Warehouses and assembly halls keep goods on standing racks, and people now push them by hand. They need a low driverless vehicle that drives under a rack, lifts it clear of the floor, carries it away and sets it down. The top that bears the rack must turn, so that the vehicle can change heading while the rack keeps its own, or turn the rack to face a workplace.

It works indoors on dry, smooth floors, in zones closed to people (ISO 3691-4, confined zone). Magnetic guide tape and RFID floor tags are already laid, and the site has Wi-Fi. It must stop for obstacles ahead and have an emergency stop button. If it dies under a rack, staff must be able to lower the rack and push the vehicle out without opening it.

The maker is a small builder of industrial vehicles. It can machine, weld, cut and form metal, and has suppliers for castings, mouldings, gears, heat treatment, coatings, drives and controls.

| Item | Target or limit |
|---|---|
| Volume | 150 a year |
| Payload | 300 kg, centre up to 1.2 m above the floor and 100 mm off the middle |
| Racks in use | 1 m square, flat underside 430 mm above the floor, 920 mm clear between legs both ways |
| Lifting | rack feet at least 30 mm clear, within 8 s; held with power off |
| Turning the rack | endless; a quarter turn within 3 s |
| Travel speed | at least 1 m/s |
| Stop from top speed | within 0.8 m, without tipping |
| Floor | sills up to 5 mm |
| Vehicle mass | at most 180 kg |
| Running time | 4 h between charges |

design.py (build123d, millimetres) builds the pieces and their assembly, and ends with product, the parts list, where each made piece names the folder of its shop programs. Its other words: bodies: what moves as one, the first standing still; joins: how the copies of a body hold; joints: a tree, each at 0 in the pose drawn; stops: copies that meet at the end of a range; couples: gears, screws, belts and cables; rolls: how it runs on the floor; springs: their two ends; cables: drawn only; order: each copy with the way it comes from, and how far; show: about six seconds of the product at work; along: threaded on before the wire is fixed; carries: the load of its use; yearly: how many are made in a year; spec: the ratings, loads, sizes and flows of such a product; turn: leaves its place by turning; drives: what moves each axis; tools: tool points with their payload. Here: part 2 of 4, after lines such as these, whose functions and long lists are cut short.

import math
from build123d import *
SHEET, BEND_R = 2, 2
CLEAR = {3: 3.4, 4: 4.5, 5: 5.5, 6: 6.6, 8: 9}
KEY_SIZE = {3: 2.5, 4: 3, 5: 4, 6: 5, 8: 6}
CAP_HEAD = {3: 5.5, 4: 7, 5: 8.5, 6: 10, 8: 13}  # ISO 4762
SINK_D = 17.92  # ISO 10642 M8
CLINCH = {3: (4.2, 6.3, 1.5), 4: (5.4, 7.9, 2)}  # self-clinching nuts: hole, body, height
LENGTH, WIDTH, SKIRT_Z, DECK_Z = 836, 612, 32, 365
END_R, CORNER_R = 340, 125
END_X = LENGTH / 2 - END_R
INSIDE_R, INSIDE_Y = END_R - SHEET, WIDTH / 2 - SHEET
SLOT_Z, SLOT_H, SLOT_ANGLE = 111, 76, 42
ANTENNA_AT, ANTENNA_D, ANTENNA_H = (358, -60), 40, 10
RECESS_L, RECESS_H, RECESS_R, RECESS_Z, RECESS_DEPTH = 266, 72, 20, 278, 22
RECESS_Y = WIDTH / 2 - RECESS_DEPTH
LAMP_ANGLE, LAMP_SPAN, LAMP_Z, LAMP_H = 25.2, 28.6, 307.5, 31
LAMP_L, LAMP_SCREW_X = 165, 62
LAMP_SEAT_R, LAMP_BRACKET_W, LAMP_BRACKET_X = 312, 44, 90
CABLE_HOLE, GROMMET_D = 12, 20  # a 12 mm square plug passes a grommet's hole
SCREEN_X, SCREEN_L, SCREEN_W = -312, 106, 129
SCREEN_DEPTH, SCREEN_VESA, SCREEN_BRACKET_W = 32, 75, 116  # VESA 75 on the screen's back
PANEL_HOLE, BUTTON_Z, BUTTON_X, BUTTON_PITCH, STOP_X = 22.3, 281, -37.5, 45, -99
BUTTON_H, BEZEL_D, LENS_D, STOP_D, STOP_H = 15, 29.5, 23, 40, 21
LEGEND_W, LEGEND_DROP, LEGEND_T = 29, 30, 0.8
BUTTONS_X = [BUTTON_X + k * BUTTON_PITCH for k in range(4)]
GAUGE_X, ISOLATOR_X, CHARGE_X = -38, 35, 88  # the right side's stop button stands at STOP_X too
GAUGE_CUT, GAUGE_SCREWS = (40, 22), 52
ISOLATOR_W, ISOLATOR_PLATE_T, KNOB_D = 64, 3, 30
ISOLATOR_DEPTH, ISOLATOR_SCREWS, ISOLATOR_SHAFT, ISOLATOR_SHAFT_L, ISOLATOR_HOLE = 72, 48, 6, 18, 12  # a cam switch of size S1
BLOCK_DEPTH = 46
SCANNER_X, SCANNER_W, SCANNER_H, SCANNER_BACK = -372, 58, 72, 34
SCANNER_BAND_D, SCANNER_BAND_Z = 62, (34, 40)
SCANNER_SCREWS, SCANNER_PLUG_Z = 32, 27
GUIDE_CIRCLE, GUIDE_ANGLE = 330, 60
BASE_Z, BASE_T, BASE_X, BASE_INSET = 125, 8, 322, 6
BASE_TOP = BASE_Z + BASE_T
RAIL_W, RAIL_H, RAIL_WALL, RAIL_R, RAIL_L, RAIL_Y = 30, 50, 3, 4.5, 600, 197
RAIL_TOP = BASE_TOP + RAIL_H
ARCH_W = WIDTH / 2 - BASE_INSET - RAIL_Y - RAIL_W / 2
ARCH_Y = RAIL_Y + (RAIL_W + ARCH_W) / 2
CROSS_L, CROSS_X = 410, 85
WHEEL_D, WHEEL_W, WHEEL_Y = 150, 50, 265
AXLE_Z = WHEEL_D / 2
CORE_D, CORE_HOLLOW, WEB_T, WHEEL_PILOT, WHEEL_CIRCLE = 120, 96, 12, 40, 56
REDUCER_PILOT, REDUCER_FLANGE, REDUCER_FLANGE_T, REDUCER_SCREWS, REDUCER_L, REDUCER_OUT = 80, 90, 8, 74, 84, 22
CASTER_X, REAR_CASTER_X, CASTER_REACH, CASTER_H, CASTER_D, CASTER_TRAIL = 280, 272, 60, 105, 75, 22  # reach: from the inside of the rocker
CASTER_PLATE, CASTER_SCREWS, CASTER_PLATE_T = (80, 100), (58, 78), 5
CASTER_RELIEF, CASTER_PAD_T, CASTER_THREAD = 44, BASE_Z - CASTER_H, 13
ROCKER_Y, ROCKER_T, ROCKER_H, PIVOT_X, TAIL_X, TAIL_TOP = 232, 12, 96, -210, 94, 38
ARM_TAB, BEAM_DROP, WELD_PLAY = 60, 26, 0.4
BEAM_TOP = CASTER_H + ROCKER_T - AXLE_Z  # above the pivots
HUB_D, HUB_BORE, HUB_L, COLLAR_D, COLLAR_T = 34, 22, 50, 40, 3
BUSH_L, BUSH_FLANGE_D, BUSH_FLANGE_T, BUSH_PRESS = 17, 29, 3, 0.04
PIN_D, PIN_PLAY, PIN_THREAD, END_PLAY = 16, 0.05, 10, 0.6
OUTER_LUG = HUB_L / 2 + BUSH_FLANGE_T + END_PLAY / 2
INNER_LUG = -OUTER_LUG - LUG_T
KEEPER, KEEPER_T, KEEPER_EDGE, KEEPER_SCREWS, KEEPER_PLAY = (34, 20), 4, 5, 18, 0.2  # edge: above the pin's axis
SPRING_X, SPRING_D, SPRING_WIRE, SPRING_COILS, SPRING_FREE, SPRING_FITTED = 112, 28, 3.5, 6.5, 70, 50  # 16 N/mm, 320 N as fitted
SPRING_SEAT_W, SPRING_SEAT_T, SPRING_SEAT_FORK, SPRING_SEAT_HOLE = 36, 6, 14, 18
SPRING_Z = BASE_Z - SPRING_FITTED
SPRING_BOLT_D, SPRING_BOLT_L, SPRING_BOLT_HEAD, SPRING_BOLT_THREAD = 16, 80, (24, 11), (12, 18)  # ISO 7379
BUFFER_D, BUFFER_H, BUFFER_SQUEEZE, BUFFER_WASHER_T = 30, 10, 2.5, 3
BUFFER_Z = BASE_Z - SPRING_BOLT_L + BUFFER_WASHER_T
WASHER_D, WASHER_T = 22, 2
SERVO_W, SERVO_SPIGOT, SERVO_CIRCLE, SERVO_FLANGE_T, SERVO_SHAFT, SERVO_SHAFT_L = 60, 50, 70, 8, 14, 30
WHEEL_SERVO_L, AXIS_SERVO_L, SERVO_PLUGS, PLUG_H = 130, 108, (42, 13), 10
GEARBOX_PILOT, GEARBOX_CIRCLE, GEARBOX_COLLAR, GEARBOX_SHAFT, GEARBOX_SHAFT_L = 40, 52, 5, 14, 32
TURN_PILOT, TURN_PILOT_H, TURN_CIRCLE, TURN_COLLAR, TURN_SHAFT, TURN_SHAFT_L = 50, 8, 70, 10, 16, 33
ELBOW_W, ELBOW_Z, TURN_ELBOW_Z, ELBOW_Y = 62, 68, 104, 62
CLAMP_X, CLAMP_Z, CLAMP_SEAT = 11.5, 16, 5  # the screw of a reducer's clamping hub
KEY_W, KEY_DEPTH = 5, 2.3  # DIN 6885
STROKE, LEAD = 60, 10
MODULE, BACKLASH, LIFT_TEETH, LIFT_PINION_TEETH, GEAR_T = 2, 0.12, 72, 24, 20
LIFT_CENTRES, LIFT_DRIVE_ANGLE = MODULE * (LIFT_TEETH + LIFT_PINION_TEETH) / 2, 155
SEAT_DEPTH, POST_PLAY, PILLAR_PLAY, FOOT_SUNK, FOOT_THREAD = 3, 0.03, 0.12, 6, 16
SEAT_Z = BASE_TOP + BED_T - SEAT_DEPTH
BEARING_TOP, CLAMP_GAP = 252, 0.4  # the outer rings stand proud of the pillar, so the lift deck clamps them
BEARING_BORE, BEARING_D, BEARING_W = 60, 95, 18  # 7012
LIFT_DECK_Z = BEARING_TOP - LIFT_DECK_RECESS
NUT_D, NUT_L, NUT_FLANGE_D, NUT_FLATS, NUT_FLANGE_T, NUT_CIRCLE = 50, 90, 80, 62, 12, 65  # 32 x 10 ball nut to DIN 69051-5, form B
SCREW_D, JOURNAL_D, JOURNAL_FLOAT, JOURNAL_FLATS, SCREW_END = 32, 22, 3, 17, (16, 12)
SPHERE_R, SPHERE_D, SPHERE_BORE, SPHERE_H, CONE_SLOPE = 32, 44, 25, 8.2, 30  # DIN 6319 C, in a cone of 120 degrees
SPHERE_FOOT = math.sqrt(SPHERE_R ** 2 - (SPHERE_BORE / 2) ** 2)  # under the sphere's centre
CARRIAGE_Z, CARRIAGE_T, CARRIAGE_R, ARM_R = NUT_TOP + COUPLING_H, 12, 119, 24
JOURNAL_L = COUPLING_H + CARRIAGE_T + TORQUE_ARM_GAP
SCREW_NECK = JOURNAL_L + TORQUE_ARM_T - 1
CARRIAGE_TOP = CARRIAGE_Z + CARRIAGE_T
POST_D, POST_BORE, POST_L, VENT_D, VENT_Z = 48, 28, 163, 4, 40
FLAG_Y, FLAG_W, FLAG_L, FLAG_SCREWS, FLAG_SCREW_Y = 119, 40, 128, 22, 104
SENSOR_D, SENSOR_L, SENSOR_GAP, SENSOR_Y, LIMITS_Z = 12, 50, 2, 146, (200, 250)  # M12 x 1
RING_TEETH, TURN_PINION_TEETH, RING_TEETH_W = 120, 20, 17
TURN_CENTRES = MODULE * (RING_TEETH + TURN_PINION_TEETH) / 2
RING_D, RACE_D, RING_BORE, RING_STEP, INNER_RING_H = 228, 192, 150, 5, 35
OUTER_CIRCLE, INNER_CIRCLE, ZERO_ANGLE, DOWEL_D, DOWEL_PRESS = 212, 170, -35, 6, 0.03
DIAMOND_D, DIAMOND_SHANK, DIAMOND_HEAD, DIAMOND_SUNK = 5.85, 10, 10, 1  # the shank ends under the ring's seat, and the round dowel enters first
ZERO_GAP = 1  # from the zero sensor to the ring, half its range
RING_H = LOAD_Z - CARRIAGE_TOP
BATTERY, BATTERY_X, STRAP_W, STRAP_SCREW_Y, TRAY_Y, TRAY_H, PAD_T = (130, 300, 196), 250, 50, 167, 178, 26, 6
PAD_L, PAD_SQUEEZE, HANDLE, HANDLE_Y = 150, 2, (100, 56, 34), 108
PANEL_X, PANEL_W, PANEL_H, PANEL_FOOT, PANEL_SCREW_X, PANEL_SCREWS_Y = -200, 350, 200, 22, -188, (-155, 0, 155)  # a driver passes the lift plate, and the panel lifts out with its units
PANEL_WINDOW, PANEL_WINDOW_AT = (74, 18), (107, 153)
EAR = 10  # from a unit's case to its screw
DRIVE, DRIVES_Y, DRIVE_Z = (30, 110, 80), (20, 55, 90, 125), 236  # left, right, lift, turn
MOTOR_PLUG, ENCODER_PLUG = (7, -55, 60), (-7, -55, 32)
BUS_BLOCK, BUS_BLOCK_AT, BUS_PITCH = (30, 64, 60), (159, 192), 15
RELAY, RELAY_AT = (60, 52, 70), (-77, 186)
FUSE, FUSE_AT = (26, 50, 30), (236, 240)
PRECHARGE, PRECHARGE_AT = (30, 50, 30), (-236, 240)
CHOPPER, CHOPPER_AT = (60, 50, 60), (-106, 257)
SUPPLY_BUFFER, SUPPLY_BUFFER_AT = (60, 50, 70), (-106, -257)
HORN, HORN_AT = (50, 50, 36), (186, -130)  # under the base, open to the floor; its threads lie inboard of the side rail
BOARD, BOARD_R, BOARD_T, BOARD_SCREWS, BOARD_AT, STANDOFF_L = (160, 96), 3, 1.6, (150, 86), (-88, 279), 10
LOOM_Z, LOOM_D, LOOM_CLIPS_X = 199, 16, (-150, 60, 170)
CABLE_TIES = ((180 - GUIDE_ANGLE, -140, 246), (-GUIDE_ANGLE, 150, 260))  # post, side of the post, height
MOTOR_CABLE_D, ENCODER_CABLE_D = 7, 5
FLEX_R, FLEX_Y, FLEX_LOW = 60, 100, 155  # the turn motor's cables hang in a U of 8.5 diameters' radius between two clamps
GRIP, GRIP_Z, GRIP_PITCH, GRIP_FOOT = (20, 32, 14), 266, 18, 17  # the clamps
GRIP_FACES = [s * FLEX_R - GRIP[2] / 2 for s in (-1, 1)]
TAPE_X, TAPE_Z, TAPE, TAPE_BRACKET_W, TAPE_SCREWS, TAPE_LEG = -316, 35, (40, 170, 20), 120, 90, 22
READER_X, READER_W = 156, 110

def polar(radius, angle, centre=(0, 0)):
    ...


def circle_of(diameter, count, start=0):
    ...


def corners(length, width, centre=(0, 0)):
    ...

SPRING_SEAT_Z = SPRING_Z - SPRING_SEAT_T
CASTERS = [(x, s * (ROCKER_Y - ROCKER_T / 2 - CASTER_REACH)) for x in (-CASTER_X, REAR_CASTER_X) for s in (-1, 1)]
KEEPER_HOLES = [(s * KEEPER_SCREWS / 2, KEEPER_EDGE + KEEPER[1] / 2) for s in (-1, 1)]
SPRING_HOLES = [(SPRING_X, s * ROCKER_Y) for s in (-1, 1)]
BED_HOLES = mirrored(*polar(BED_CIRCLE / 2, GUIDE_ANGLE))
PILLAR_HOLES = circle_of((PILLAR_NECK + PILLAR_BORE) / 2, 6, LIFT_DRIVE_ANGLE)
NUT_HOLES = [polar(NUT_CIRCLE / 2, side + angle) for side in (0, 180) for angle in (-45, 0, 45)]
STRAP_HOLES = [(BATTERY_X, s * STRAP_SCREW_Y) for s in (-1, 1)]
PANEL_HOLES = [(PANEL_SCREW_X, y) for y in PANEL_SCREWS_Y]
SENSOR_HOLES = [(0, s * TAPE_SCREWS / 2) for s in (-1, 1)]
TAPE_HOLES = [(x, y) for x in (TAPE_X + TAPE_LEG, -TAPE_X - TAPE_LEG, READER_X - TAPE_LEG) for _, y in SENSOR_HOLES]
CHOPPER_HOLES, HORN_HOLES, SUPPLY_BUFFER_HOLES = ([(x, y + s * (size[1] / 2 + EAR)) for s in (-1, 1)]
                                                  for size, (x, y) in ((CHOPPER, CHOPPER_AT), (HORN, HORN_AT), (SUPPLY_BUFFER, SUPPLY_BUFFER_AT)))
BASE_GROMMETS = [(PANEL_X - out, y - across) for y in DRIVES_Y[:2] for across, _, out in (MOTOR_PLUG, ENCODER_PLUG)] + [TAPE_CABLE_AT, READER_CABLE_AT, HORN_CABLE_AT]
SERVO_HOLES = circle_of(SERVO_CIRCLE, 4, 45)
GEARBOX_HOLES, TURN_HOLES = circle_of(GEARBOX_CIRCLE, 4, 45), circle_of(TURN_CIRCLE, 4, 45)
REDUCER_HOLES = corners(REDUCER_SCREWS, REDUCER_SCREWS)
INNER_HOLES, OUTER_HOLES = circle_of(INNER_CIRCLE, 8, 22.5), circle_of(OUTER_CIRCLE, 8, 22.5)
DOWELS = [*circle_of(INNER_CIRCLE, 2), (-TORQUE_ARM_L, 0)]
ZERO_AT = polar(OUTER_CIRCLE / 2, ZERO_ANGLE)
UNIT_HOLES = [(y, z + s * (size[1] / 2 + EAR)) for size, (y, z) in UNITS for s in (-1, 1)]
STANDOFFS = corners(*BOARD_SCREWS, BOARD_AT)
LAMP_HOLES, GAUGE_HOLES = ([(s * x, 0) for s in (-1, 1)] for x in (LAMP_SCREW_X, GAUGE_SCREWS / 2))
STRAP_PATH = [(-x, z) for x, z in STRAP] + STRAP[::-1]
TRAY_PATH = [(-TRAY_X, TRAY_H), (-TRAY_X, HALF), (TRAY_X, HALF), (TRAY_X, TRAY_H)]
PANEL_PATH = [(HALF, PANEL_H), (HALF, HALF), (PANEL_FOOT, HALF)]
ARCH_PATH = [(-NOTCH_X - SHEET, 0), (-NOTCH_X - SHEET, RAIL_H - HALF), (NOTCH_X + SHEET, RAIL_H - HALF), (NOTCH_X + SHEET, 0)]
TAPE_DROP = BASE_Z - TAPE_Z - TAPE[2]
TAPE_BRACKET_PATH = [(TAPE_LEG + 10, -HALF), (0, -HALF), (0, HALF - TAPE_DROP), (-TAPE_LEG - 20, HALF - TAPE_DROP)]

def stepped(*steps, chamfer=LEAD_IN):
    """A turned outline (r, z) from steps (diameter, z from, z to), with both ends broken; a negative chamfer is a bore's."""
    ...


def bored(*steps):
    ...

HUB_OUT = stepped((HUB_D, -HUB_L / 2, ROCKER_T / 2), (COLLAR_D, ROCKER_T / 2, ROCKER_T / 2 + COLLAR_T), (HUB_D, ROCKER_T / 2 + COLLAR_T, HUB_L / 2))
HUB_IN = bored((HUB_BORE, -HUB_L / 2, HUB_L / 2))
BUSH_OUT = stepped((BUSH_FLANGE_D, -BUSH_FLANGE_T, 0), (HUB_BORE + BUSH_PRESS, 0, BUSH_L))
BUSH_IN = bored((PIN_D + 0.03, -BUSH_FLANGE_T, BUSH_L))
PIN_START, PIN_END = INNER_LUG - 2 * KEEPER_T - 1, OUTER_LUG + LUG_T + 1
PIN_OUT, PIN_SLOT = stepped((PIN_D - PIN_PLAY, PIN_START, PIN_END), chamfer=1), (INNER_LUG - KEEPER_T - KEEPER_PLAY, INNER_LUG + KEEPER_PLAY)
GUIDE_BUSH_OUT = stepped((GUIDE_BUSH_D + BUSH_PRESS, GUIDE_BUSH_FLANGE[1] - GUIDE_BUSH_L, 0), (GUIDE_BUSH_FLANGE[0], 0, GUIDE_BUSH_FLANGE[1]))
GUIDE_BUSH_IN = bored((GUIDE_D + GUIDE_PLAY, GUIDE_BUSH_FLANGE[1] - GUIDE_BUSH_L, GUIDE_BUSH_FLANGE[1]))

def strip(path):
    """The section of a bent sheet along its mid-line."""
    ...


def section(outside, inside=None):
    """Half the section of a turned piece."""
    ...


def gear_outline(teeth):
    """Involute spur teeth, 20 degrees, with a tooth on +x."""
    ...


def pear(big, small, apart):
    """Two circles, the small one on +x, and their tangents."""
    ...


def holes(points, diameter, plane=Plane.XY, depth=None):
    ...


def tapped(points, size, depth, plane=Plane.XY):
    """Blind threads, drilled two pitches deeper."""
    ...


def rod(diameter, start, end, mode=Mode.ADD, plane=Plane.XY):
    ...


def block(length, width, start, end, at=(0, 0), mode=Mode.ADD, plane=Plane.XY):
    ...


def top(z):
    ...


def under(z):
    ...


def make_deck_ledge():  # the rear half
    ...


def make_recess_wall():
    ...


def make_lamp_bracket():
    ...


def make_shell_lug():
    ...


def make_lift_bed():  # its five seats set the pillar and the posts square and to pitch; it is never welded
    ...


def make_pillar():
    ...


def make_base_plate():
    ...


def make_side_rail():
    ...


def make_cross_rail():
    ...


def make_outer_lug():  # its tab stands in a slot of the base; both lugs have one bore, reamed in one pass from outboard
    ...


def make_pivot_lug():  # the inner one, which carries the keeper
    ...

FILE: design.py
def make_wheel_arch():  # keeps dirt and fingers out of the lift's bay
    with BuildPart() as arch:
        extrude(strip(ARCH_PATH), ARCH_W / 2, both=True)
    return arch.part


# ======== Running gear
def make_rocker():  # from the wheel's axle; its nose clears the swivelling caster, and the top of its tail is the bump stop
    boss, nose = ROCKER_H / 2, -CASTER_X - ARM_TAB / 2
    with BuildPart() as rocker:
        with BuildSketch() as outline:
            Polygon((nose, BEAM_TOP), (nose, 16), (31 - CASTER_X, 2), (PIVOT_X - 13, -BEAM_DROP), (-boss, -boss), (boss, -boss), (TAIL_X, -BEAM_DROP), (TAIL_X, TAIL_TOP),
                    (2 * boss - TAIL_TOP, TAIL_TOP), (boss, boss), (-boss, boss), (BEAM_TOP - 2 * boss, BEAM_TOP), align=None)
            fillet([v for v in outline.vertices() if v.Y < TAIL_TOP - 1], 8)
        extrude(amount=ROCKER_T)
        block(ARM_TAB + WELD_PLAY, ROCKER_T, 0, ROCKER_T, (-CASTER_X, BEAM_TOP - ROCKER_T / 2), Mode.SUBTRACT)
        holes([(0, 0)], REDUCER_PILOT)
        holes([(PIVOT_X, 0)], HUB_D + WELD_PLAY)
        holes(REDUCER_HOLES, 6)
    return rocker.part


def make_caster_arm():  # its tab lies in the rocker's notch
    length, width = CASTER_PLATE
    with BuildPart() as arm:
        with BuildSketch() as outline:
            with Locations((0, CASTER_REACH)):
                Rectangle(length, width / 2 + CASTER_REACH, align=(Align.CENTER, Align.MAX))
                Rectangle(ARM_TAB, ROCKER_T, align=(Align.CENTER, Align.MIN))
            fillet(outline.vertices().group_by(Axis.Y)[0], 8)
        extrude(amount=ROCKER_T)
        holes([(0, 0)], CASTER_RELIEF)
        holes(corners(*CASTER_SCREWS), 8)
    return arm.part


def make_caster_pad():  # welded under the base, for a rear caster; its slot clears the battery strap's screw and the tap
    with BuildPart() as pad:
        with BuildSketch():
            RectangleRounded(*CASTER_PLATE, 10)
            Rectangle(CASTER_PLATE[0], CASTER_PAD_T, align=(Align.MAX, Align.CENTER), mode=Mode.SUBTRACT)
        extrude(amount=CASTER_PAD_T)
        holes([(0, 0)], CASTER_RELIEF)
        tapped(corners(*CASTER_SCREWS), 8, CASTER_THREAD, under(0))
    return pad.part


def make_rocker_hub():  # the rocker is welded square against its collar
    with BuildPart() as hub:
        revolve(section(HUB_OUT, HUB_IN), Axis.Z)
    return hub.part


def make_pivot_pin():  # it draws out inward, by a screw in its end
    with BuildPart() as pin:
        revolve(section(PIN_OUT), Axis.Z)
        tapped([(0, 0)], 5, PIN_THREAD, under(PIN_START))
        block(PIN_D, PIN_D, *PIN_SLOT, (0, KEEPER_EDGE - KEEPER_PLAY + PIN_D / 2), Mode.SUBTRACT)
    return pin.part


def make_pin_keeper():  # lies in the pin's slot, so that it neither turns nor walks
    with BuildPart() as keeper:
        with BuildSketch(), Locations((0, KEEPER_EDGE + KEEPER[1] / 2)):
            RectangleRounded(*KEEPER, 3)
        extrude(amount=KEEPER_T)
        holes(KEEPER_HOLES, CLEAR[5])
    return keeper.part


def make_spring_seat():  # its fork is welded over the rocker's tail
    root = TAIL_X - SPRING_X
    with BuildPart() as seat:
        with BuildSketch():
            Circle(SPRING_SEAT_W / 2)
            Rectangle(SPRING_SEAT_FORK - root, SPRING_SEAT_W, align=(Align.MAX, Align.CENTER))
            with Locations((root, 0)):
                Rectangle(SPRING_SEAT_FORK, ROCKER_T + WELD_PLAY, align=(Align.MAX, Align.CENTER), mode=Mode.SUBTRACT)
        extrude(amount=SPRING_SEAT_T)
        holes([(0, 0)], SPRING_SEAT_HOLE)
    return seat.part


def make_rocker_spring():
    return make_ring(SPRING_D - 2 * SPRING_WIRE, SPRING_D, SPRING_FITTED)

def make_tape_bracket():
    with BuildPart() as bracket:
        extrude(strip(TAPE_BRACKET_PATH), TAPE_BRACKET_W / 2, both=True)
        holes([(TAPE_LEG, y) for _, y in SENSOR_HOLES], CLEAR[5])
        holes([(-TAPE_LEG, y) for _, y in SENSOR_HOLES], CLEAR[4])
    return bracket.part


# ======== Battery and electrical panel
def make_battery_tray():
    with BuildPart() as tray:
        extrude(strip(TRAY_PATH), TRAY_Y, both=True)
        holes([(0, y) for _, y in STRAP_HOLES], CLEAR[6])
    return tray.part


def make_battery_strap():
    with BuildPart() as strap:
        extrude(strip(STRAP_PATH), STRAP_W / 2, both=True)
        holes([(y, 0) for _, y in STRAP_HOLES], CLEAR[6])
    return strap.part


def make_battery_pad():  # self-adhesive foam, squeezed a third by the strap
    with BuildPart() as pad:
        with BuildSketch():
            RectangleRounded(STRAP_W, PAD_L, 5)
        extrude(amount=PAD_T)
    return pad.part


def make_electrical_panel():
    with BuildPart() as panel:
        extrude(strip(PANEL_PATH), PANEL_W / 2, both=True)
        holes([(x - PANEL_X, y) for x, y in PANEL_HOLES], CLEAR[6])
        holes([(y, z - BASE_TOP) for y, z in UNIT_HOLES], CLINCH[4][0], Plane.YZ)
        holes([(y, z - BASE_TOP) for y, z in STANDOFFS], CLINCH[3][0], Plane.YZ)
        with BuildSketch(Plane.YZ), Locations((PANEL_WINDOW_AT[0], PANEL_WINDOW_AT[1] - BASE_TOP)):
            SlotOverall(*PANEL_WINDOW)
        extrude(amount=SHEET, mode=Mode.SUBTRACT)
    return panel.part


def make_control_board():
    with BuildPart() as board:
        with BuildSketch():
            RectangleRounded(*BOARD, BOARD_R)
        extrude(amount=BOARD_T)
        holes(corners(*BOARD_SCREWS), 3.2)
    return board.part


# ======== Bought: fasteners
def hex_socket(across, z, depth):
    with BuildSketch(top(z)) as key:
        RegularPolygon(across / 2, 6, major_radius=False)
    extrude(key.sketch, -depth, mode=Mode.SUBTRACT)


def shank(size, length):
    tip = min(0.12 * size, 0.6)
    return [(size / 2 - tip, -length), (size / 2, tip - length)]


def make_cap_screw(size, length):  # ISO 4762
    head = CAP_HEAD[size] / 2
    with BuildPart() as screw:
        revolve(section([*shank(size, length), (size / 2, 0), (head, 0), (head, 0.9 * size), (head - 0.1 * size, size)]), Axis.Z)
        hex_socket(KEY_SIZE[size], size, 0.55 * size)
    return screw.part


def make_button_screw(size, length):  # ISO 7380
    with BuildPart() as screw:
        revolve(section([*shank(size, length), (size / 2, 0), (0.95 * size, 0), (0.95 * size, 0.08 * size), (0.75 * size, 0.35 * size), (0.4 * size, 0.55 * size)]), Axis.Z)
        hex_socket(KEY_SIZE[size - 1], 0.55 * size, 0.4 * size)
    return screw.part


def make_sunk_screw(length):  # ISO 10642 M8
    with BuildPart() as screw:
        revolve(section([*shank(8, length), (4, 4 - SINK_D / 2), (SINK_D / 2, 0)]), Axis.Z)
        hex_socket(5, 0, 3.5)
    return screw.part


def make_ring(bore, outside, height):  # washers and standoffs
    with BuildPart() as ring:
        rod(outside, 0, height)
        holes([(0, 0)], bore)
    return ring.part


def make_clinch_nut(size):  # from the sheet's face
    hole, body, height = CLINCH[size]
    with BuildPart() as nut:
        rod(body, 0, height)
        rod(hole, -0.9, 0)
        holes([(0, 0)], size)
    return nut.part


def make_grommet(hole, wall, bore):
    with BuildPart() as grommet:
        revolve(section(stepped((hole + 3, -1.5, 0), (hole, 0, wall), (hole + 3, wall, wall + 1.5)), bored((bore, -1.5, wall + 1.5))), Axis.Z)
    return grommet.part


def make_edge_strip():  # lines the electrical panel's window
    with BuildPart() as lining:
        for grow, start, end in ((3, -1.5, 0), (0, 0, SHEET), (3, SHEET, SHEET + 1.5)):
            with BuildSketch(top(start)):
                SlotOverall(*(size + grow for size in PANEL_WINDOW))
                SlotOverall(*(size - 3 for size in PANEL_WINDOW), mode=Mode.SUBTRACT)
            extrude(amount=end - start)
    return lining.part


def make_cable_tie(loop):  # round a guide post and its cables
    with BuildPart() as tie:
        extrude(pear(POST_D / 2 + 1.2, loop + 1.2, POST_D / 2) - pear(POST_D / 2, loop, POST_D / 2), 2.4, both=True)
    return tie.part


def make_loom_clip():  # from its adhesive foot
    height = LOOM_Z - RAIL_TOP
    with BuildPart() as clip:
        block(20, 20, 0, 2)
        block(8, 8, 2, height)
        rod(LOOM_D + 3, -4, 4, plane=Plane.YZ * Pos(0, height))
        holes([(0, height)], LOOM_D, Plane.YZ)
    return clip.part


def make_hex_nut(bore, across, height):
    with BuildPart() as nut:
        with BuildSketch():
            RegularPolygon(across / 2, 6, major_radius=False)
            Circle(bore / 2, mode=Mode.SUBTRACT)
        extrude(amount=height)
    return nut.part


def make_round_nut(bore, outside, face, height):
    with BuildPart() as nut:
        revolve(section([(outside / 2, 0), (outside / 2, 0.7 * height), (face / 2, height)], [(bore / 2, 0), (bore / 2, height)]), Axis.Z)
        with PolarLocations(outside / 2, 4):
            Box(outside / 14, outside / 10, 2 * height, mode=Mode.SUBTRACT)
    return nut.part


def make_dowel():  # ISO 2338
    with BuildPart() as dowel:
        revolve(section(stepped((DOWEL_D, 0, 20), chamfer=0.6)), Axis.Z)
    return dowel.part


def make_diamond_pin():  # its small head is relieved toward the round dowel, so it takes up the holes' pitch error and only clocks the ring
    with BuildPart() as pin:
        revolve(section(stepped((DOWEL_D, 0, DIAMOND_SHANK), (DIAMOND_D, DIAMOND_SHANK, DIAMOND_SHANK + DIAMOND_HEAD), chamfer=0.6)), Axis.Z)
        with BuildSketch(top(DIAMOND_SHANK)):
            Circle(DOWEL_D)
            Polygon((2.4, 0), (0, 4.2), (-2.4, 0), (0, -4.2), align=None, mode=Mode.SUBTRACT)
        extrude(amount=DIAMOND_HEAD, mode=Mode.SUBTRACT)
    return pin.part


def make_eye_bolt():  # DIN 580 M8
    with BuildPart() as eye:
        revolve(section([*shank(8, 13), (4, 0), (10, 0), (10, 3), (7, 6)]), Axis.Z)
        with Locations(Pos(0, 0, 18.5) * Rot(90, 0, 0)):
            Torus(14, 4)
    return eye.part


def make_spring_bolt():  # ISO 7379, from its shoulder; the thread points to -z
    (head, high), (size, length) = SPRING_BOLT_HEAD, SPRING_BOLT_THREAD
    with BuildPart() as bolt:
        revolve(section(stepped((size, -length, 0), (SPRING_BOLT_D - 0.04, 0, SPRING_BOLT_L), (head, SPRING_BOLT_L, SPRING_BOLT_L + high), chamfer=1)), Axis.Z)
        hex_socket(8, SPRING_BOLT_L + high, 6)
    return bolt.part


def make_spherical_washer():  # DIN 6319 C, from its flat face
    with BuildPart() as washer:
        with BuildSketch(Plane.XZ):
            with Locations((0, SPHERE_FOOT - SPHERE_H)):
                Circle(SPHERE_R)
            with Locations((SPHERE_BORE / 2, 0)):
                Rectangle((SPHERE_D - SPHERE_BORE) / 2, SPHERE_R, align=(Align.MIN, Align.MAX), mode=Mode.INTERSECT)
        revolve(axis=Axis.Z)
    return washer.part


# ======== Bought: plain bearings. Graphite plugs in the bronze lubricate them for life; the plugs are left out
def make_pivot_bush():
    with BuildPart() as bush:
        revolve(section(BUSH_OUT, BUSH_IN), Axis.Z)
    return bush.part


def make_guide_bush():
    with BuildPart() as bush:
        revolve(section(GUIDE_BUSH_OUT, GUIDE_BUSH_IN), Axis.Z)
    return bush.part


# ======== Bought: drives. Shafts point along +z from the mounting face
def servo(length):
    with BuildPart() as case:
        with BuildSketch():
            RectangleRounded(SERVO_W, SERVO_W, 4)
        extrude(amount=24 - length)
        with BuildSketch(top(-SERVO_FLANGE_T)), PolarLocations(SERVO_CIRCLE / 2 + 6, 4, 45):
            RectangleRounded(22, 24, 4)
        extrude(amount=-length, mode=Mode.SUBTRACT)
        rod(SERVO_W - 4, 24 - length, -length)  # encoder cover
        rod(SERVO_SPIGOT - 0.04, 0, 3)
        holes(SERVO_HOLES, CLEAR[4])
        for back in SERVO_PLUGS:  # motor and brake, encoder
            rod(16, SERVO_W / 2 - 6, SERVO_W / 2 + PLUG_H, plane=Plane.YZ * Pos(0, back - length))
        rod(SERVO_SHAFT + 0.1, 3, 8 - length, Mode.SUBTRACT)
        rod(31, -14, 56 - length, Mode.SUBTRACT)
        rod(45, 44 - length, 37.9 - length, Mode.SUBTRACT)
    return case.part


def rotor(length):
    with BuildPart() as shaft:
        revolve(section(stepped((SERVO_SHAFT, 10 - length, 38 - length), (44, 38 - length, 43.9 - length), (SERVO_SHAFT, 43.9 - length, 57 - length),
                                (30, 57 - length, -15), (SERVO_SHAFT, -15, SERVO_SHAFT_L))), Axis.Z)
    return shaft.part


CLAMP = Pos(CLAMP_X, 0, CLAMP_Z) * Rot(-90, 0, 0)


def adapter(plane):
    """A reducer's motor flange: its face lies in the plane, and its z points into the reducer."""
    block(SERVO_W, SERVO_W, 0, 32, plane=plane)
    rod(SERVO_SPIGOT, 0, 4, Mode.SUBTRACT, plane)
    rod(38, 0, 34.1, Mode.SUBTRACT, plane)
    rod(8, 0, SERVO_W / 2, Mode.SUBTRACT, Plane(Location(plane) * CLAMP))  # for the key
    holes(SERVO_HOLES, 4, plane, 12)


def reducer_input(reach):
    """The clamping hub and the sun's shaft, from the motor's face."""
    with BuildPart() as hub:
        rod(36, 6, 34)
        rod(12, 34, reach)
        rod(SERVO_SHAFT, 6, SERVO_SHAFT_L + 1, Mode.SUBTRACT)
        block(18, 1.5, 6, SERVO_SHAFT_L, (9, 0), Mode.SUBTRACT)
        rod(4, -18, 0, Mode.SUBTRACT, Plane(CLAMP))
        rod(CLEAR[4], 0, 18, Mode.SUBTRACT, Plane(CLAMP))
        rod(7.5, CLAMP_SEAT, 18, Mode.SUBTRACT, Plane(CLAMP))
    return hub.part


def make_wheel_reducer():
    with BuildPart() as case:
        with BuildSketch():
            RectangleRounded(REDUCER_FLANGE, REDUCER_FLANGE, 8)
        extrude(amount=-REDUCER_FLANGE_T)
        revolve(section(stepped((76, 32 - REDUCER_L, 0), (REDUCER_PILOT - 0.04, 0, ROCKER_T + 1))), Axis.Z)
        adapter(top(-REDUCER_L))
        holes(REDUCER_HOLES, CLEAR[6])
        rod(70.1, 1.9, REDUCER_OUT, Mode.SUBTRACT)
        rod(45.1, -12, 2, Mode.SUBTRACT)
        rod(62, -36, -11.9, Mode.SUBTRACT)
        rod(12.1, -REDUCER_L, -30, Mode.SUBTRACT)
    return case.part


def make_wheel_reducer_output():
    with BuildPart() as flange:
        revolve(section(stepped((60, -35, -12), (45, -12, 2), (70, 2, REDUCER_OUT), (WHEEL_PILOT - 0.04, REDUCER_OUT, REDUCER_OUT + 6))), Axis.Z)
        holes(circle_of(WHEEL_CIRCLE, 6), 8, top(REDUCER_OUT), 16)
        rod(12.2, -35, -18, Mode.SUBTRACT)
    return flange.part


ELBOW = Plane((0, ELBOW_Y, -ELBOW_Z), x_dir=(0, 0, 1), z_dir=(0, -1, 0))
TURN_ELBOW = Plane((0, ELBOW_Y, -TURN_ELBOW_Z), x_dir=(0, 0, 1), z_dir=(0, -1, 0))


def elbow(plane, neck):
    """A right-angle reducer's motor flange, and the room for its shafts."""
    adapter(plane)
    rod(12.1, 0, ELBOW_Y, Mode.SUBTRACT, plane)
    rod(14, -30, plane.origin.Z - 8, Mode.SUBTRACT)
    rod(42, -13.9, -32.1, Mode.SUBTRACT)
    rod(neck + 0.1, -14, TURN_COLLAR, Mode.SUBTRACT)


def make_turn_reducer():
    with BuildPart() as case:
        with BuildSketch():
            RectangleRounded(ELBOW_W, ELBOW_W, 4)
        extrude(amount=-TURN_ELBOW_Z - ELBOW_W / 2)
        rod(TURN_PILOT - 0.04, 0, TURN_PILOT_H)
        holes(TURN_HOLES, 5, depth=11)
        elbow(TURN_ELBOW, TURN_SHAFT + 6)
    return case.part


def make_lift_reducer():
    with BuildPart() as case:
        rod(SERVO_W, 0, -ELBOW_Z)
        block(ELBOW_W, ELBOW_W, ELBOW_W / 2 - ELBOW_Z, -ELBOW_W / 2 - ELBOW_Z)
        rod(GEARBOX_PILOT - 0.04, 0, 3)
        holes(GEARBOX_HOLES, 5, depth=11)
        elbow(ELBOW, GEARBOX_SHAFT + 6)
    return case.part


def gearbox_output(diameter, collar, length, tail):
    """The keyed shaft, its carrier, and a tail that reaches the bevel stage."""
    key = diameter / 2 + KEY_DEPTH - 0.3
    with BuildPart() as shaft:
        revolve(section(stepped((12, 7 - tail, -32), (41, -32, -14), (diameter + 6, -14, collar), (diameter, collar, length))), Axis.Z)
        block(key, KEY_W - 0.02, collar + 2, length - 2, (key / 2, 0))
        holes([(0, 0)], 5, top(length), 14)
    return shaft.part


def make_wheel_core():  # from the face that lies on the reducer's flange
    inside = WHEEL_Y - WHEEL_W / 2 - (ROCKER_Y - ROCKER_T / 2) - REDUCER_OUT
    with BuildPart() as core:
        rod(CORE_D, inside, inside + WHEEL_W)
        rod(CORE_HOLLOW, inside, 0, Mode.SUBTRACT)
        rod(CORE_HOLLOW, WEB_T, inside + WHEEL_W, Mode.SUBTRACT)
        holes([(0, 0)], WHEEL_PILOT)
        holes(circle_of(WHEEL_CIRCLE, 6), CLEAR[8])
    return core.part


def make_tyre():
    with BuildPart() as tyre:
        Cylinder(WHEEL_D / 2, WHEEL_W)
        fillet(tyre.edges().filter_by(GeomType.CIRCLE), 3)
        holes([(0, 0)], CORE_D)
    return tyre.part


def make_caster_plate():  # from the face that lies on the arm
    with BuildPart() as plate:
        with BuildSketch():
            RectangleRounded(*CASTER_PLATE, 8)
        extrude(amount=-CASTER_PLATE_T)
        rod(66, -CASTER_PLATE_T, -16)
        rod(40.1, -11, -16, Mode.SUBTRACT)
        rod(52.1, -5.9, -11.1, Mode.SUBTRACT)
        holes(corners(*CASTER_SCREWS), CLEAR[8])
    return plate.part


def make_caster_fork():
    axle = (CASTER_TRAIL, CASTER_D / 2 - CASTER_H)
    with BuildPart() as fork:
        revolve(section(stepped((64, -25, -16.1), (40, -16.1, -11), (52, -11, -6))), Axis.Z)
        with BuildSketch(Plane.XZ):
            Polygon((-26, -24), (axle[0] - 12, axle[1] - 9), (axle[0] + 15, axle[1]), (30, -24), align=None)
            with Locations(axle):
                Circle(15)
                Circle(6.05, mode=Mode.SUBTRACT)
        extrude(amount=7, both=True)
    return fork.part


def make_caster_wheels():
    with BuildPart() as twin:
        with Locations((0, 0, -19), (0, 0, 19)):
            Cylinder(CASTER_D / 2, 22)
        fillet(twin.edges().filter_by(GeomType.CIRCLE), 3)
        rod(12, -8, 8)
        for s in (-1, 1):
            rod(22, s * 7.1, s * 31)
    return twin.part


def race(inner, pitch, other, height, ball, middle):
    """One ring of a ball bearing; the inner one carries the row of balls."""
    with BuildPart() as ring:
        rod(pitch - 1 if inner else other, 0, height)
        holes([(0, 0)], other if inner else pitch + 1)
        with Locations((0, 0, middle)):
            Torus(pitch / 2, ball / 2 + (0 if inner else 0.03), mode=Mode.ADD if inner else Mode.SUBTRACT)
    return ring.part


def make_bearing_ring(inner):  # 7012
    pitch = (BEARING_BORE + BEARING_D) / 2
    with BuildPart() as ring:
        add(race(inner, pitch, BEARING_BORE if inner else BEARING_D, BEARING_W, 10, BEARING_W / 2))
        for z in (0, BEARING_W - 1):
            with BuildSketch(top(z)):
                Circle(pitch / 2 + 3)
                Circle(pitch / 2 - 3, mode=Mode.SUBTRACT)
            extrude(amount=1, mode=Mode.SUBTRACT)
    return ring.part


def make_slewing_inner():
    with BuildPart() as ring:
        add(race(True, RACE_D, RING_BORE, INNER_RING_H, 10, 21))
        with Locations(top(INNER_RING_H)), Locations(INNER_HOLES):
            CounterBoreHole(CLEAR[8] / 2, 7, 10)
        holes(DOWELS, DOWEL_D + 0.02, depth=12)
    return ring.part


def make_slewing_outer():
    with BuildPart() as ring:
        add(race(False, RACE_D, RING_D, RING_H - RING_STEP, 10, 21 - RING_STEP))
        holes(OUTER_HOLES, 8, top(RING_H - RING_STEP), 17)
        holes([ZERO_AT], SENSOR_D, depth=6)  # the zero mark: the free zone of a flush M12 sensor to IEC 60947-5-2
        extrude(Face(gear_outline(RING_TEETH).outer_wire(), [Wire.make_circle(RING_D / 2 - 1)]), RING_TEETH_W, dir=(0, 0, 1))
    return ring.part


def make_ball_nut():  # from its top face
    with BuildPart() as nut:
        revolve(section(stepped((NUT_D, -NUT_L, -NUT_FLANGE_T), (NUT_FLANGE_D, -NUT_FLANGE_T, 0)), bored((SCREW_D + 0.06, -NUT_L, 0))), Axis.Z)
        block(2 * NUT_FLANGE_D, NUT_FLATS, -NUT_L, 0, mode=Mode.INTERSECT)
        holes(NUT_HOLES, CLEAR[8])
    return nut.part


def make_ball_screw():  # from its shoulder; two flats and M16 at the top; its right-hand ball track is left plain
    with BuildPart() as screw:
        revolve(section(stepped((SCREW_D, -NUT_L - STROKE, 0), (JOURNAL_D - 0.04, 0, SCREW_NECK), (SCREW_END[0], SCREW_NECK, SCREW_NECK + SCREW_END[1]))), Axis.Z)
        for s in (-1, 1):
            block(JOURNAL_D, JOURNAL_D, JOURNAL_L, SCREW_NECK, (0, s * (JOURNAL_FLATS + JOURNAL_D) / 2), Mode.SUBTRACT)
        holes([(0, 0)], 8, under(-NUT_L - STROKE), 18)
    return screw.part


# ======== Bought: electrics. Each stands on z = 0, the face that it is mounted to
def plug(at, toward, size=(12, 12), height=6):
    """A keyed socket with its plug."""
    block(*size, -1, height, plane=Plane(at, z_dir=toward))


def unit(size, sockets, fins=0):
    """A case with a screw ear at each end."""
    with BuildPart() as case:
        block(size[0], size[1], 0, size[2])
        fillet(case.edges().filter_by(Axis.Z), 2)
        block(min(size[0], 22), size[1] + 2 * EAR + 10, 0, SHEET)
        holes([(0, s * (size[1] / 2 + EAR)) for s in (-1, 1)], CLEAR[4])
        for k in range(fins):
            block(4, size[1], 8 + 9 * k, 12 + 9 * k, (size[0] / 2, 0), Mode.SUBTRACT)
        for at, toward in sockets.values():
            plug(at, toward)
    return case.part


UP, DOWN, OUT = (0, 1, 0), (0, -1, 0), (0, 0, 1)
DRIVE_PLUGS = {"48 V": ((0, 55, 64), UP), "motor": (MOTOR_PLUG, DOWN), "encoder": (ENCODER_PLUG, DOWN),
               **{name: ((0, 45 - 18 * k, DRIVE[2]), OUT) for k, name in enumerate(("can in", "can out", "24 V in", "24 V out", "STO in", "STO out"))}}
CONTACTOR_PLUGS = {"in": ((0, 12, 60), OUT), "out": ((0, -23, 24), DOWN), "coil and mirror": ((0, -12, 60), OUT), "pre-charge": ((-15, -10, 22), (-1, 0, 0))}
BUS_WAYS = [(1.5 - k) * BUS_PITCH for k in (3, 2, 1, 0)]
BUS_PLUGS = {"plus": ((0, 32, 24), UP), "minus": ((-15, LOOM_Z - BUS_BLOCK_AT[1], 44), (-1, 0, 0)), "chopper": ((-15, 22, 14), (-1, 0, 0)), **{k: ((8, y, BUS_BLOCK[2]), OUT) for k, y in enumerate(BUS_WAYS)}}
CONVERTER_PLUGS = {"in": ((-16, -14, 40), OUT), "board": ((16, 14, 40), OUT), "relay": ((-14, 14, 40), OUT), "drives": ((16, -14, 40), OUT), "buffer": ((0, 1, 40), OUT)}
RELAY_PLUGS = {name: ((15 * (1.5 - column), 16 * (1 - row), RELAY[2]), OUT)
               for column, names in enumerate((("supply", "stop", "scanner"), ("reset", "pilot"), ("isolator", "pre-charge"), ("board", "STO", "coil and mirror"))) for row, name in enumerate(names)}
RADIO_PLUGS = {"board": ((0, 14, 28), OUT), "front antenna": ((-10, -14, 28), OUT), "rear antenna": ((10, -14, 28), OUT)}
FUSE_PLUGS = {"in": ((0, -14, 30), OUT), "out": ((0, 14, 30), OUT)}
PRECHARGE_PLUGS = {"contactor": ((0, -14, 30), OUT), "coil": ((0, 14, 30), OUT)}
CHOPPER_PLUGS = {"bus": ((0, -14, 60), OUT)}
SUPPLY_BUFFER_PLUGS = {"converter": ((-SUPPLY_BUFFER[0] / 2, 18, 54), (-1, 0, 0))}
HORN_PLUGS = {"board": ((-HORN[0] / 2, 0, 20), (-1, 0, 0))}
ISOLATOR_PLUGS = {name: ((s * ISOLATOR_W / 2, y, -depth), (s, 0, 0)) for name, s, y, depth in (("battery", -1, -22, 60), ("rescue", -1, 0, 48), ("out", 1, 14, 60), ("position", 1, -12, 60))}
READER_PLUGS = {"in": ((0, READER_W / 2, -10), UP), "out": ((0, -READER_W / 2, -10), DOWN)}
BATTERY_PLUGS = {"plus": ((44, BATTERY[1] / 2, 110), UP), "minus": ((-44, BATTERY[1] / 2, LOOM_Z - BASE_TOP - SHEET), UP), "gauge": ((-44, BATTERY[1] / 2, 120), UP), "charge": ((-44, BATTERY[1] / 2, 160), UP),
                 "data": ((-44, -BATTERY[1] / 2, 80), DOWN)}


def make_bus_block():  # a blade fuse stands beside each drive's outlet
    with BuildPart() as case:
        add(unit(BUS_BLOCK, BUS_PLUGS))
        for y in BUS_WAYS:
            block(11, 4, BUS_BLOCK[2], BUS_BLOCK[2] + 6, (-7, y))
    return case.part


def make_horn():
    with BuildPart() as horn:
        add(unit(HORN, HORN_PLUGS))
        revolve(section([(6, HORN[2] / 2), (HORN[0] / 2 - 4, HORN[2])]), Axis.Z, mode=Mode.SUBTRACT)
    return horn.part


def make_cable_clamp():  # its two halves are one body
    with BuildPart() as clamp:
        block(GRIP[0], GRIP[1], 0, GRIP[2])
        holes([(0, 0)], CLEAR[4])
        for s, d in ((-1, MOTOR_CABLE_D), (1, ENCODER_CABLE_D)):
            holes([(s * GRIP_PITCH / 2, GRIP[2] / 2)], d, Plane.YZ)
    return clamp.part


def make_battery():
    with BuildPart() as pack:
        block(BATTERY[0], BATTERY[1], 0, BATTERY[2])
        fillet(pack.edges(), 4)
        for s in (-1, 1):  # a hollow for each hand, with a bar across it
            block(HANDLE[0], HANDLE[1], BATTERY[2] - HANDLE[2], BATTERY[2], (0, s * HANDLE_Y), Mode.SUBTRACT)
            rod(12, -HANDLE[0] / 2, HANDLE[0] / 2, plane=Plane.YZ * Pos(s * HANDLE_Y, BATTERY[2] - 7))
        for at, toward in BATTERY_PLUGS.values():
            plug(at, toward, (20, 20))
    return pack.part


def make_sensor():  # M12 x 1, from its sensing face
    with BuildPart() as sensor:
        revolve(section(stepped((10, -SENSOR_L - 6, -SENSOR_L), (SENSOR_D, -SENSOR_L, 0))), Axis.Z)
    return sensor.part


def make_tape_sensor():  # from its back
    with BuildPart() as sensor:
        block(TAPE[0], TAPE[1], -TAPE[2], 0)
        fillet(sensor.edges().filter_by(Axis.Y), 2)
        holes(SENSOR_HOLES, 4, depth=9)
        plug((0, -TAPE[1] / 2 + 12, 0), OUT)
    return sensor.part


def make_tag_reader():  # from its back
    with BuildPart() as reader:
        block(TAPE[0], READER_W, -TAPE[2], 0)
        fillet(reader.edges().filter_by(Axis.Y), 2)
        holes(SENSOR_HOLES, 4, depth=9)
        for at, toward in READER_PLUGS.values():
            plug(at, toward)
    return reader.part


def make_antenna():  # M12 x 1 stud, from the face that lies on the roof
    with BuildPart() as puck:
        rod(ANTENNA_D, -ANTENNA_H, 0)
        fillet(puck.edges().sort_by(Axis.Z)[0], 5)
        rod(SENSOR_D, 0, ANTENNA_H)
    return puck.part


def make_scanner():
    r, band, (low, high) = SCANNER_W / 2, SCANNER_BAND_D / 2, SCANNER_BAND_Z
    with BuildPart() as scanner:
        with BuildSketch() as foot:
            Circle(r)
            Rectangle(SCANNER_BACK, SCANNER_W, align=(Align.MIN, Align.CENTER))
            fillet(foot.vertices().group_by(Axis.X)[-1], 3)
        extrude(amount=low)
        revolve(section([*stepped((2 * band, low, high), chamfer=1), (r - 1, high), (r - 5, SCANNER_H - 6), (r - 4, SCANNER_H - 6), (r - 4, SCANNER_H - 1), (r - 5, SCANNER_H)]), Axis.Z)
        holes(corners(SCANNER_SCREWS, SCANNER_SCREWS), 3, depth=8)
        plug((SCANNER_BACK, 0, SCANNER_PLUG_Z), (1, 0, 0))
    return scanner.part


def make_screen():  # from its back
    with BuildPart() as screen:
        block(SCREEN_L - 12, SCREEN_W - 10, 0, SCREEN_DEPTH - 5)
        block(SCREEN_L - 2, SCREEN_W - 2, SCREEN_DEPTH - 5, SCREEN_DEPTH)
        block(SCREEN_L - 8, SCREEN_W - 8, SCREEN_DEPTH - 1.5, SCREEN_DEPTH, mode=Mode.SUBTRACT)
        holes(corners(SCREEN_VESA, SCREEN_VESA), 4, depth=9)
        plug((0, 0, 0), (0, 0, -1), (16, 16))
    return screen.part


def make_screen_glass():
    with BuildPart() as glass:
        block(SCREEN_L - 8, SCREEN_W - 8, SCREEN_DEPTH - 1.5, SCREEN_DEPTH - 0.2)
    return glass.part


def make_lamp():  # lens, LEDs and back are one body
    with BuildPart() as lamp:
        with BuildSketch(Plane.XZ):
            with Locations((0, -LAMP_SEAT_R)):
                Circle(INSIDE_R - 1)
            Rectangle(LAMP_L, END_R, align=(Align.CENTER, Align.MIN), mode=Mode.INTERSECT)
        extrude(amount=LAMP_H / 2 - 0.7, both=True)
        fillet(lamp.faces().sort_by(Axis.Z)[-1].edges(), 3)
        for k in range(-4, 5):  # the lens's flutes
            block(1, LAMP_H - 14, math.sqrt((INSIDE_R - 1.6) ** 2 - (11 * k) ** 2) - LAMP_SEAT_R, END_R, (11 * k, 0), Mode.SUBTRACT)
        with Locations(top(12)), Locations(LAMP_HOLES):
            CounterBoreHole(CLEAR[4] / 2, 4.5, 2)
        rod(8, -5, 0)
    return lamp.part


def make_operator():  # the black body of a 22 mm control, M22 x 1.5
    with BuildPart() as body:
        revolve(section(stepped((22, -18, 0), (BEZEL_D - 1.5, 0, 6), (LENS_D + 2, 6, 9))), Axis.Z)
    return body.part


def make_bezel():
    with BuildPart() as bezel:
        rod(BEZEL_D, 6, BUTTON_H - LEGEND_T)
        fillet(bezel.edges().sort_by(Axis.Z)[-1], 2)
        rod(LENS_D + 2, 6, 9, Mode.SUBTRACT)
        holes([(0, 0)], LENS_D + 0.2)
    return bezel.part


def make_lens():
    with BuildPart() as lens:
        rod(LENS_D, 9, BUTTON_H - LEGEND_T - 0.4)
        fillet(lens.edges().sort_by(Axis.Z)[-1], 1)
    return lens.part


def make_mushroom():
    with BuildPart() as head:
        rod(STOP_D, 9, STOP_H)
        fillet(head.edges().sort_by(Axis.Z)[-1], 6)
        fillet(head.edges().sort_by(Axis.Z)[0], 1.5)
        rod(19, STOP_H - 0.6, STOP_H, Mode.SUBTRACT)
    return head.part


def make_isolator_bezel():  # the square front plate, with a collar under the knob
    with BuildPart() as plate:
        with BuildSketch():
            RectangleRounded(ISOLATOR_W, ISOLATOR_W, 4)
        extrude(amount=ISOLATOR_PLATE_T)
        rod(KNOB_D + 4, 0, 2 * ISOLATOR_PLATE_T)
        holes([(0, 0)], ISOLATOR_HOLE)
        holes(corners(ISOLATOR_SCREWS, ISOLATOR_SCREWS), CLEAR[4])
    return plate.part


def make_knob():  # pushed onto the switch's square shaft
    with BuildPart() as knob:
        rod(KNOB_D, 2 * ISOLATOR_PLATE_T, BUTTON_H)
        with BuildSketch(top(BUTTON_H)):
            SlotOverall(KNOB_D - 1, 11, rotation=90)
        extrude(amount=RECESS_DEPTH - BUTTON_H)
        fillet(knob.faces().sort_by(Axis.Z)[-1].edges(), 1.5)
        block(ISOLATOR_SHAFT - BUSH_PRESS, ISOLATOR_SHAFT - BUSH_PRESS, 0, ISOLATOR_SHAFT_L, mode=Mode.SUBTRACT)
    return knob.part


def make_isolator_contacts():  # from the back of the panel; its terminals lie sunk in its flanks
    with BuildPart() as switch:
        with BuildSketch():
            RectangleRounded(ISOLATOR_W, ISOLATOR_W, 4)
        extrude(amount=-ISOLATOR_DEPTH)
        block(ISOLATOR_SHAFT, ISOLATOR_SHAFT, 0, SHEET + ISOLATOR_SHAFT_L)
        holes(corners(ISOLATOR_SCREWS, ISOLATOR_SCREWS), 4, depth=10)
        for at, toward in ISOLATOR_PLUGS.values():
            rod(9, -1, 0, Mode.SUBTRACT, Plane(at, z_dir=toward))
    return switch.part

def make_legend():
    with BuildPart() as legend:
        with BuildSketch():
            Circle(LEGEND_W / 2)
            Rectangle(LEGEND_W, LEGEND_DROP, align=(Align.CENTER, Align.MAX))
        extrude(amount=LEGEND_T)
        holes([(0, 0)], PANEL_HOLE)
    return legend.part


def make_contact_block():  # with its ring nut, from the back of the panel
    with BuildPart() as contacts:
        rod(30, -7, 0)
        block(28, 32, -BLOCK_DEPTH, -7)
        rod(22, -18, 0, Mode.SUBTRACT)
    return contacts.part


def make_charge_socket():
    with BuildPart() as socket:
        revolve(section(stepped((22, -26, 0), (30, 0, 3), (25, 3, 8), (29, 8, 20), chamfer=1)), Axis.Z)
    return socket.part


def make_gauge():
    with BuildPart() as gauge:
        with BuildSketch():
            RectangleRounded(GAUGE_SCREWS + 10, GAUGE_CUT[1] + 6, 4)
        extrude(amount=4)
        block(GAUGE_CUT[0] - 0.6, GAUGE_CUT[1] - 0.6, -20, 0)
        block(GAUGE_CUT[0] - 4, GAUGE_CUT[1] - 6, 3.5, 4, mode=Mode.SUBTRACT)
        holes(GAUGE_HOLES, CLEAR[3])
    return gauge.part


# ======== Where things stand
def facing(origin, z_dir, x_dir=(1, 0, 0)):
    return Location(Plane(origin, x_dir=x_dir, z_dir=z_dir))


def on(place, points, z=0, flip=False):
    """Places at points of a face; flipped for screws that go in from behind it."""
    return [place * Pos(x, y, z) * Rot(180 * flip, 0, 0) for x, y in points]


def on_panel(y, z, out=0):
    return facing((PANEL_X - out, y, z), (-1, 0, 0), (0, -1, 0))


FLOOR, SIDES, ENDS = Pos(0, 0, 0), (-1, 1), (Rot(0, 0, 180), Rot(0, 0, 0))
LEFT_RECESS = facing((0, -RECESS_Y, RECESS_Z), (0, -1, 0))
RIGHT_RECESS = facing((0, RECESS_Y, RECESS_Z), (0, 1, 0), (-1, 0, 0))
BUTTONS = on(LEFT_RECESS, [(x, BUTTON_Z - RECESS_Z) for x in BUTTONS_X])
STOP, RESET = LEFT_RECESS * Pos(STOP_X, BUTTON_Z - RECESS_Z), BUTTONS[2]
GAUGE, ISOLATOR, CHARGE, RIGHT_STOP = on(RIGHT_RECESS, [(-x, 0) for x in (GAUGE_X, ISOLATOR_X, CHARGE_X, STOP_X)])
LAMPS = [end * Pos(END_X, 0, LAMP_Z) * Rot(0, 0, s * LAMP_ANGLE) * facing((LAMP_SEAT_R, 0, 0), (1, 0, 0), (0, 1, 0)) for end in ENDS for s in SIDES]
SCANNER = Pos(SCANNER_X, 0, SLOT_Z)
SCREEN = Pos(SCREEN_X, 0, DECK_Z - SCREEN_DEPTH)
REDUCERS = [facing((0, s * (ROCKER_Y - ROCKER_T / 2), AXLE_Z), (0, s, 0), (-1, 0, 0)) for s in SIDES]
WHEEL_SERVOS = [place * Pos(0, 0, -REDUCER_L) for place in REDUCERS]
PIVOTS = [facing((PIVOT_X, s * ROCKER_Y, AXLE_Z), (0, s, 0), (-s, 0, 0)) for s in SIDES]  # the pins draw out inward, so a drive unit comes out with the shell on
CASTER_SEATS = [Pos(x, y, CASTER_H) for x, y in CASTERS]
LIFT = Rot(0, 0, LIFT_DRIVE_ANGLE)
LIFT_REDUCER = LIFT * Pos(LIFT_CENTRES, 0, LIFT_DECK_Z)
LIFT_SERVO = LIFT_REDUCER * Location(ELBOW)
LIFT_OUTPUT = LIFT_REDUCER * Rot(0, 0, 180 / LIFT_PINION_TEETH)
TURN_REDUCER = Pos(TURN_CENTRES, 0, CARRIAGE_Z)
TURN_SERVO = TURN_REDUCER * Location(TURN_ELBOW)
SERVOS = [*WHEEL_SERVOS, LIFT_SERVO, TURN_SERVO]
TURN_OUTPUT = TURN_REDUCER * Rot(0, 0, 180 / TURN_PINION_TEETH)
LIMITS = [facing((0, -FLAG_Y - SENSOR_GAP, z), (0, 1, 0)) for z in LIMITS_Z]
ZERO = Pos(*ZERO_AT, CARRIAGE_TOP + RING_STEP - ZERO_GAP)
TAPE_BRACKETS = [Pos(TAPE_X, 0, BASE_Z), Pos(-TAPE_X, 0, BASE_Z) * ENDS[0], Pos(READER_X, 0, BASE_Z) * ENDS[0]]
*TAPE_SENSORS, READER = FLOOR_SENSORS = [place * Pos(-TAPE_LEG, 0, -TAPE_DROP) for place in TAPE_BRACKETS]
ANTENNAS = [end * Pos(*ANTENNA_AT, SLOT_Z + SLOT_H) for end in ENDS]
PACK = Pos(BATTERY_X, 0, BASE_TOP + SHEET)
FUSE_HOLDER, PRECHARGE_PLACE = (Pos(x, y, BASE_TOP) * Rot(0, 0, 90) for x, y in (FUSE_AT, PRECHARGE_AT))
CHOPPER_PLACE = Pos(*CHOPPER_AT, BASE_TOP)
SUPPLY_BUFFER_PLACE = Pos(*SUPPLY_BUFFER_AT, BASE_TOP)
HORN_PLACE = Pos(*HORN_AT, BASE_Z) * Rot(180, 0, 0)
GRIPS = [facing((x, FLEX_Y, GRIP_Z), (1, 0, 0), (0, 0, -1)) for x in GRIP_FACES]
DRIVES = [on_panel(y, DRIVE_Z) for y in DRIVES_Y]
TIES = [Pos(*polar(GUIDE_CIRCLE / 2, post), z) * Rot(0, 0, side) for post, side, z in CABLE_TIES]
CONTROL_BOARD = on_panel(*BOARD_AT, STANDOFF_L - SHEET)

if __name__ == "__main__":
    cap = {size: make_cap_screw(*size) for size in ((3, 8), (4, 8), (4, 12), (4, 16), (4, 20), (5, 8), (5, 10), (5, 12), (5, 20), (6, 10), (6, 12), (6, 20), (8, 16), (8, 20), (8, 25), (8, 35), (8, 40))}
    sunk = {length: make_sunk_screw(length) for length in (14, 20, 25)}
    wall, ledge, lamp_bracket, shell_lug = make_recess_wall(), make_deck_ledge(), make_lamp_bracket(), make_shell_lug()
    operator, bezel, lens, contact_block, sensor = make_operator(), make_bezel(), make_lens(), make_contact_block(), make_sensor()
    end_washer, sensor_nut, clinch_nut = make_ring(5.5, WASHER_D, WASHER_T), make_hex_nut(SENSOR_D, 17, 4), make_clinch_nut(4)
    axis_servo, axis_rotor = servo(AXIS_SERVO_L), rotor(AXIS_SERVO_L)

    def each(piece, places):
        return [place * piece for place in places]

    assembly = Compound(children=[
        Pos(0, 0, BASE_Z) * make_base_plate(),  # Base plate-1
        *each(make_side_rail(), [Pos(0, s * RAIL_Y, BASE_TOP + RAIL_H / 2) for s in SIDES]),  # Side rail
        *each(make_cross_rail(), [Pos(s * CROSS_X, 0, BASE_Z - RAIL_W / 2) * Rot(0, 0, 90) for s in SIDES]),  # Cross rail
        *each(make_pivot_lug(), [place * Pos(0, 0, INNER_LUG) for place in PIVOTS]),  # Pivot lug
        *each(make_outer_lug(), [place * Pos(0, 0, OUTER_LUG) for place in PIVOTS]),  # Outer lug
        *each(make_caster_pad(), CASTER_SEATS[2:]),  # Caster pad
        *each(make_wheel_arch(), [Pos(0, s * ARCH_Y, BASE_TOP) for s in SIDES]),  # Wheel arch
        *each(make_grommet(GROMMET_D, BASE_T, 8), on(FLOOR, BASE_GROMMETS, BASE_Z)),  # Base grommet
        *each(make_tape_bracket(), TAPE_BRACKETS),  # Tape bracket
        *each(make_tape_sensor(), TAPE_SENSORS),  # Tape sensor
        READER * make_tag_reader(),  # Tag reader-1
        *each(cap[4, 8], [place for back in FLOOR_SENSORS for place in on(back, SENSOR_HOLES, SHEET)]),  # Tape sensor screw
        *each(cap[5, 8], on(FLOOR, TAPE_HOLES, BASE_Z - SHEET, True)),  # Tape bracket screw
        HORN_PLACE * make_horn(),  # Horn-1
        *each(cap[4, 8], on(FLOOR, HORN_HOLES, BASE_Z - SHEET, True)),  # Horn screw

        *each(make_rocker(), [facing((0, s * ROCKER_Y + ROCKER_T / 2, AXLE_Z), (0, -1, 0)) for s in SIDES]),  # Rocker
        *each(make_spring_seat(), on(FLOOR, SPRING_HOLES, SPRING_SEAT_Z)),  # Spring seat
        *each(make_rocker_hub(), PIVOTS),  # Rocker hub
        *each(make_caster_arm(), [place * ENDS[place.position.Y > 0] for place in CASTER_SEATS[:2]]),  # Caster arm
        *each(make_caster_plate(), CASTER_SEATS),  # Caster plate
        *each(make_caster_fork(), CASTER_SEATS),  # Caster fork
        *each(make_caster_wheels(), [Pos(x + CASTER_TRAIL, y, CASTER_D / 2) * Rot(90, 0, 0) for x, y in CASTERS]),  # Caster wheels
        *each(cap[8, 16], [place for seat in CASTER_SEATS for place in on(seat, corners(*CASTER_SCREWS), -CASTER_PLATE_T, True)]),  # Caster screw
        *each(make_pivot_bush(), [place * Rot(flip, 0, 0) * Pos(0, 0, -HUB_L / 2) for place in PIVOTS for flip in (0, 180)]),  # Pivot bush
        *each(make_pivot_pin(), PIVOTS),  # Pivot pin
        *each(make_pin_keeper(), [place * Pos(0, 0, INNER_LUG - KEEPER_T) for place in PIVOTS]),  # Pin keeper
        *each(cap[5, 12], [place for pivot in PIVOTS for place in on(pivot, KEEPER_HOLES, INNER_LUG - KEEPER_T, True)]),  # Pivot screw
        *each(make_rocker_spring(), on(FLOOR, SPRING_HOLES, SPRING_Z)),  # Rocker spring
        *each(make_spring_bolt(), on(FLOOR, SPRING_HOLES, BASE_Z, True)),  # Shoulder screw
        *each(make_hex_nut(SPRING_BOLT_THREAD[0], 18, 6), on(FLOOR, SPRING_HOLES, BASE_TOP)),  # Shoulder screw nut
        *each(make_ring(SPRING_BOLT_D + 1, BUFFER_D, BUFFER_WASHER_T), on(FLOOR, SPRING_HOLES, BUFFER_Z - BUFFER_WASHER_T)),  # Buffer washer
        *each(make_ring(SPRING_BOLT_D - 0.4, BUFFER_D, BUFFER_H), on(FLOOR, SPRING_HOLES, BUFFER_Z)),  # Buffer
        *each(make_wheel_reducer(), REDUCERS),  # Wheel reducer
        *each(make_wheel_reducer_output(), REDUCERS),  # Wheel reducer output
        *each(reducer_input(REDUCER_L - 19), WHEEL_SERVOS),  # Wheel reducer input
        *each(cap[6, 20], [place for reducer in REDUCERS for place in on(reducer, REDUCER_HOLES, -REDUCER_FLANGE_T, True)]),  # Wheel reducer screw
        *each(servo(WHEEL_SERVO_L), WHEEL_SERVOS),  # Wheel motor
        *each(rotor(WHEEL_SERVO_L), WHEEL_SERVOS),  # Wheel motor rotor
        *each(cap[4, 16], [place for motor in SERVOS for place in on(motor, SERVO_HOLES, -SERVO_FLANGE_T, True)]),  # Motor screw
        *each(cap[4, 12], [motor * CLAMP * Pos(0, 0, CLAMP_SEAT) for motor in SERVOS]),  # Clamp screw
        *each(make_wheel_core(), [place * Pos(0, 0, REDUCER_OUT) for place in REDUCERS]),  # Wheel core
        *each(make_tyre(), [Pos(0, s * WHEEL_Y, AXLE_Z) * Rot(90, 0, 0) for s in SIDES]),  # Tyre
        *each(cap[8, 25], [place for reducer in REDUCERS for place in on(reducer, circle_of(WHEEL_CIRCLE, 6), REDUCER_OUT + WEB_T)]),  # Wheel screw

        Pos(0, 0, BASE_TOP) * make_lift_bed(),  # Lift bed-1
        *each(cap[8, 20], on(FLOOR, BED_HOLES, BASE_Z, True)),  # Bed screw
        LIFT * Pos(0, 0, SEAT_Z) * make_pillar(),  # Pillar-1
        *each(cap[5, 20], on(FLOOR, PILLAR_HOLES, BASE_TOP + FOOT_SUNK, True)),  # Pillar screw
        *each(make_bearing_ring(True), [Pos(0, 0, BEARING_TOP - k * BEARING_W) for k in (1, 2)]),  # Lift bearing inner
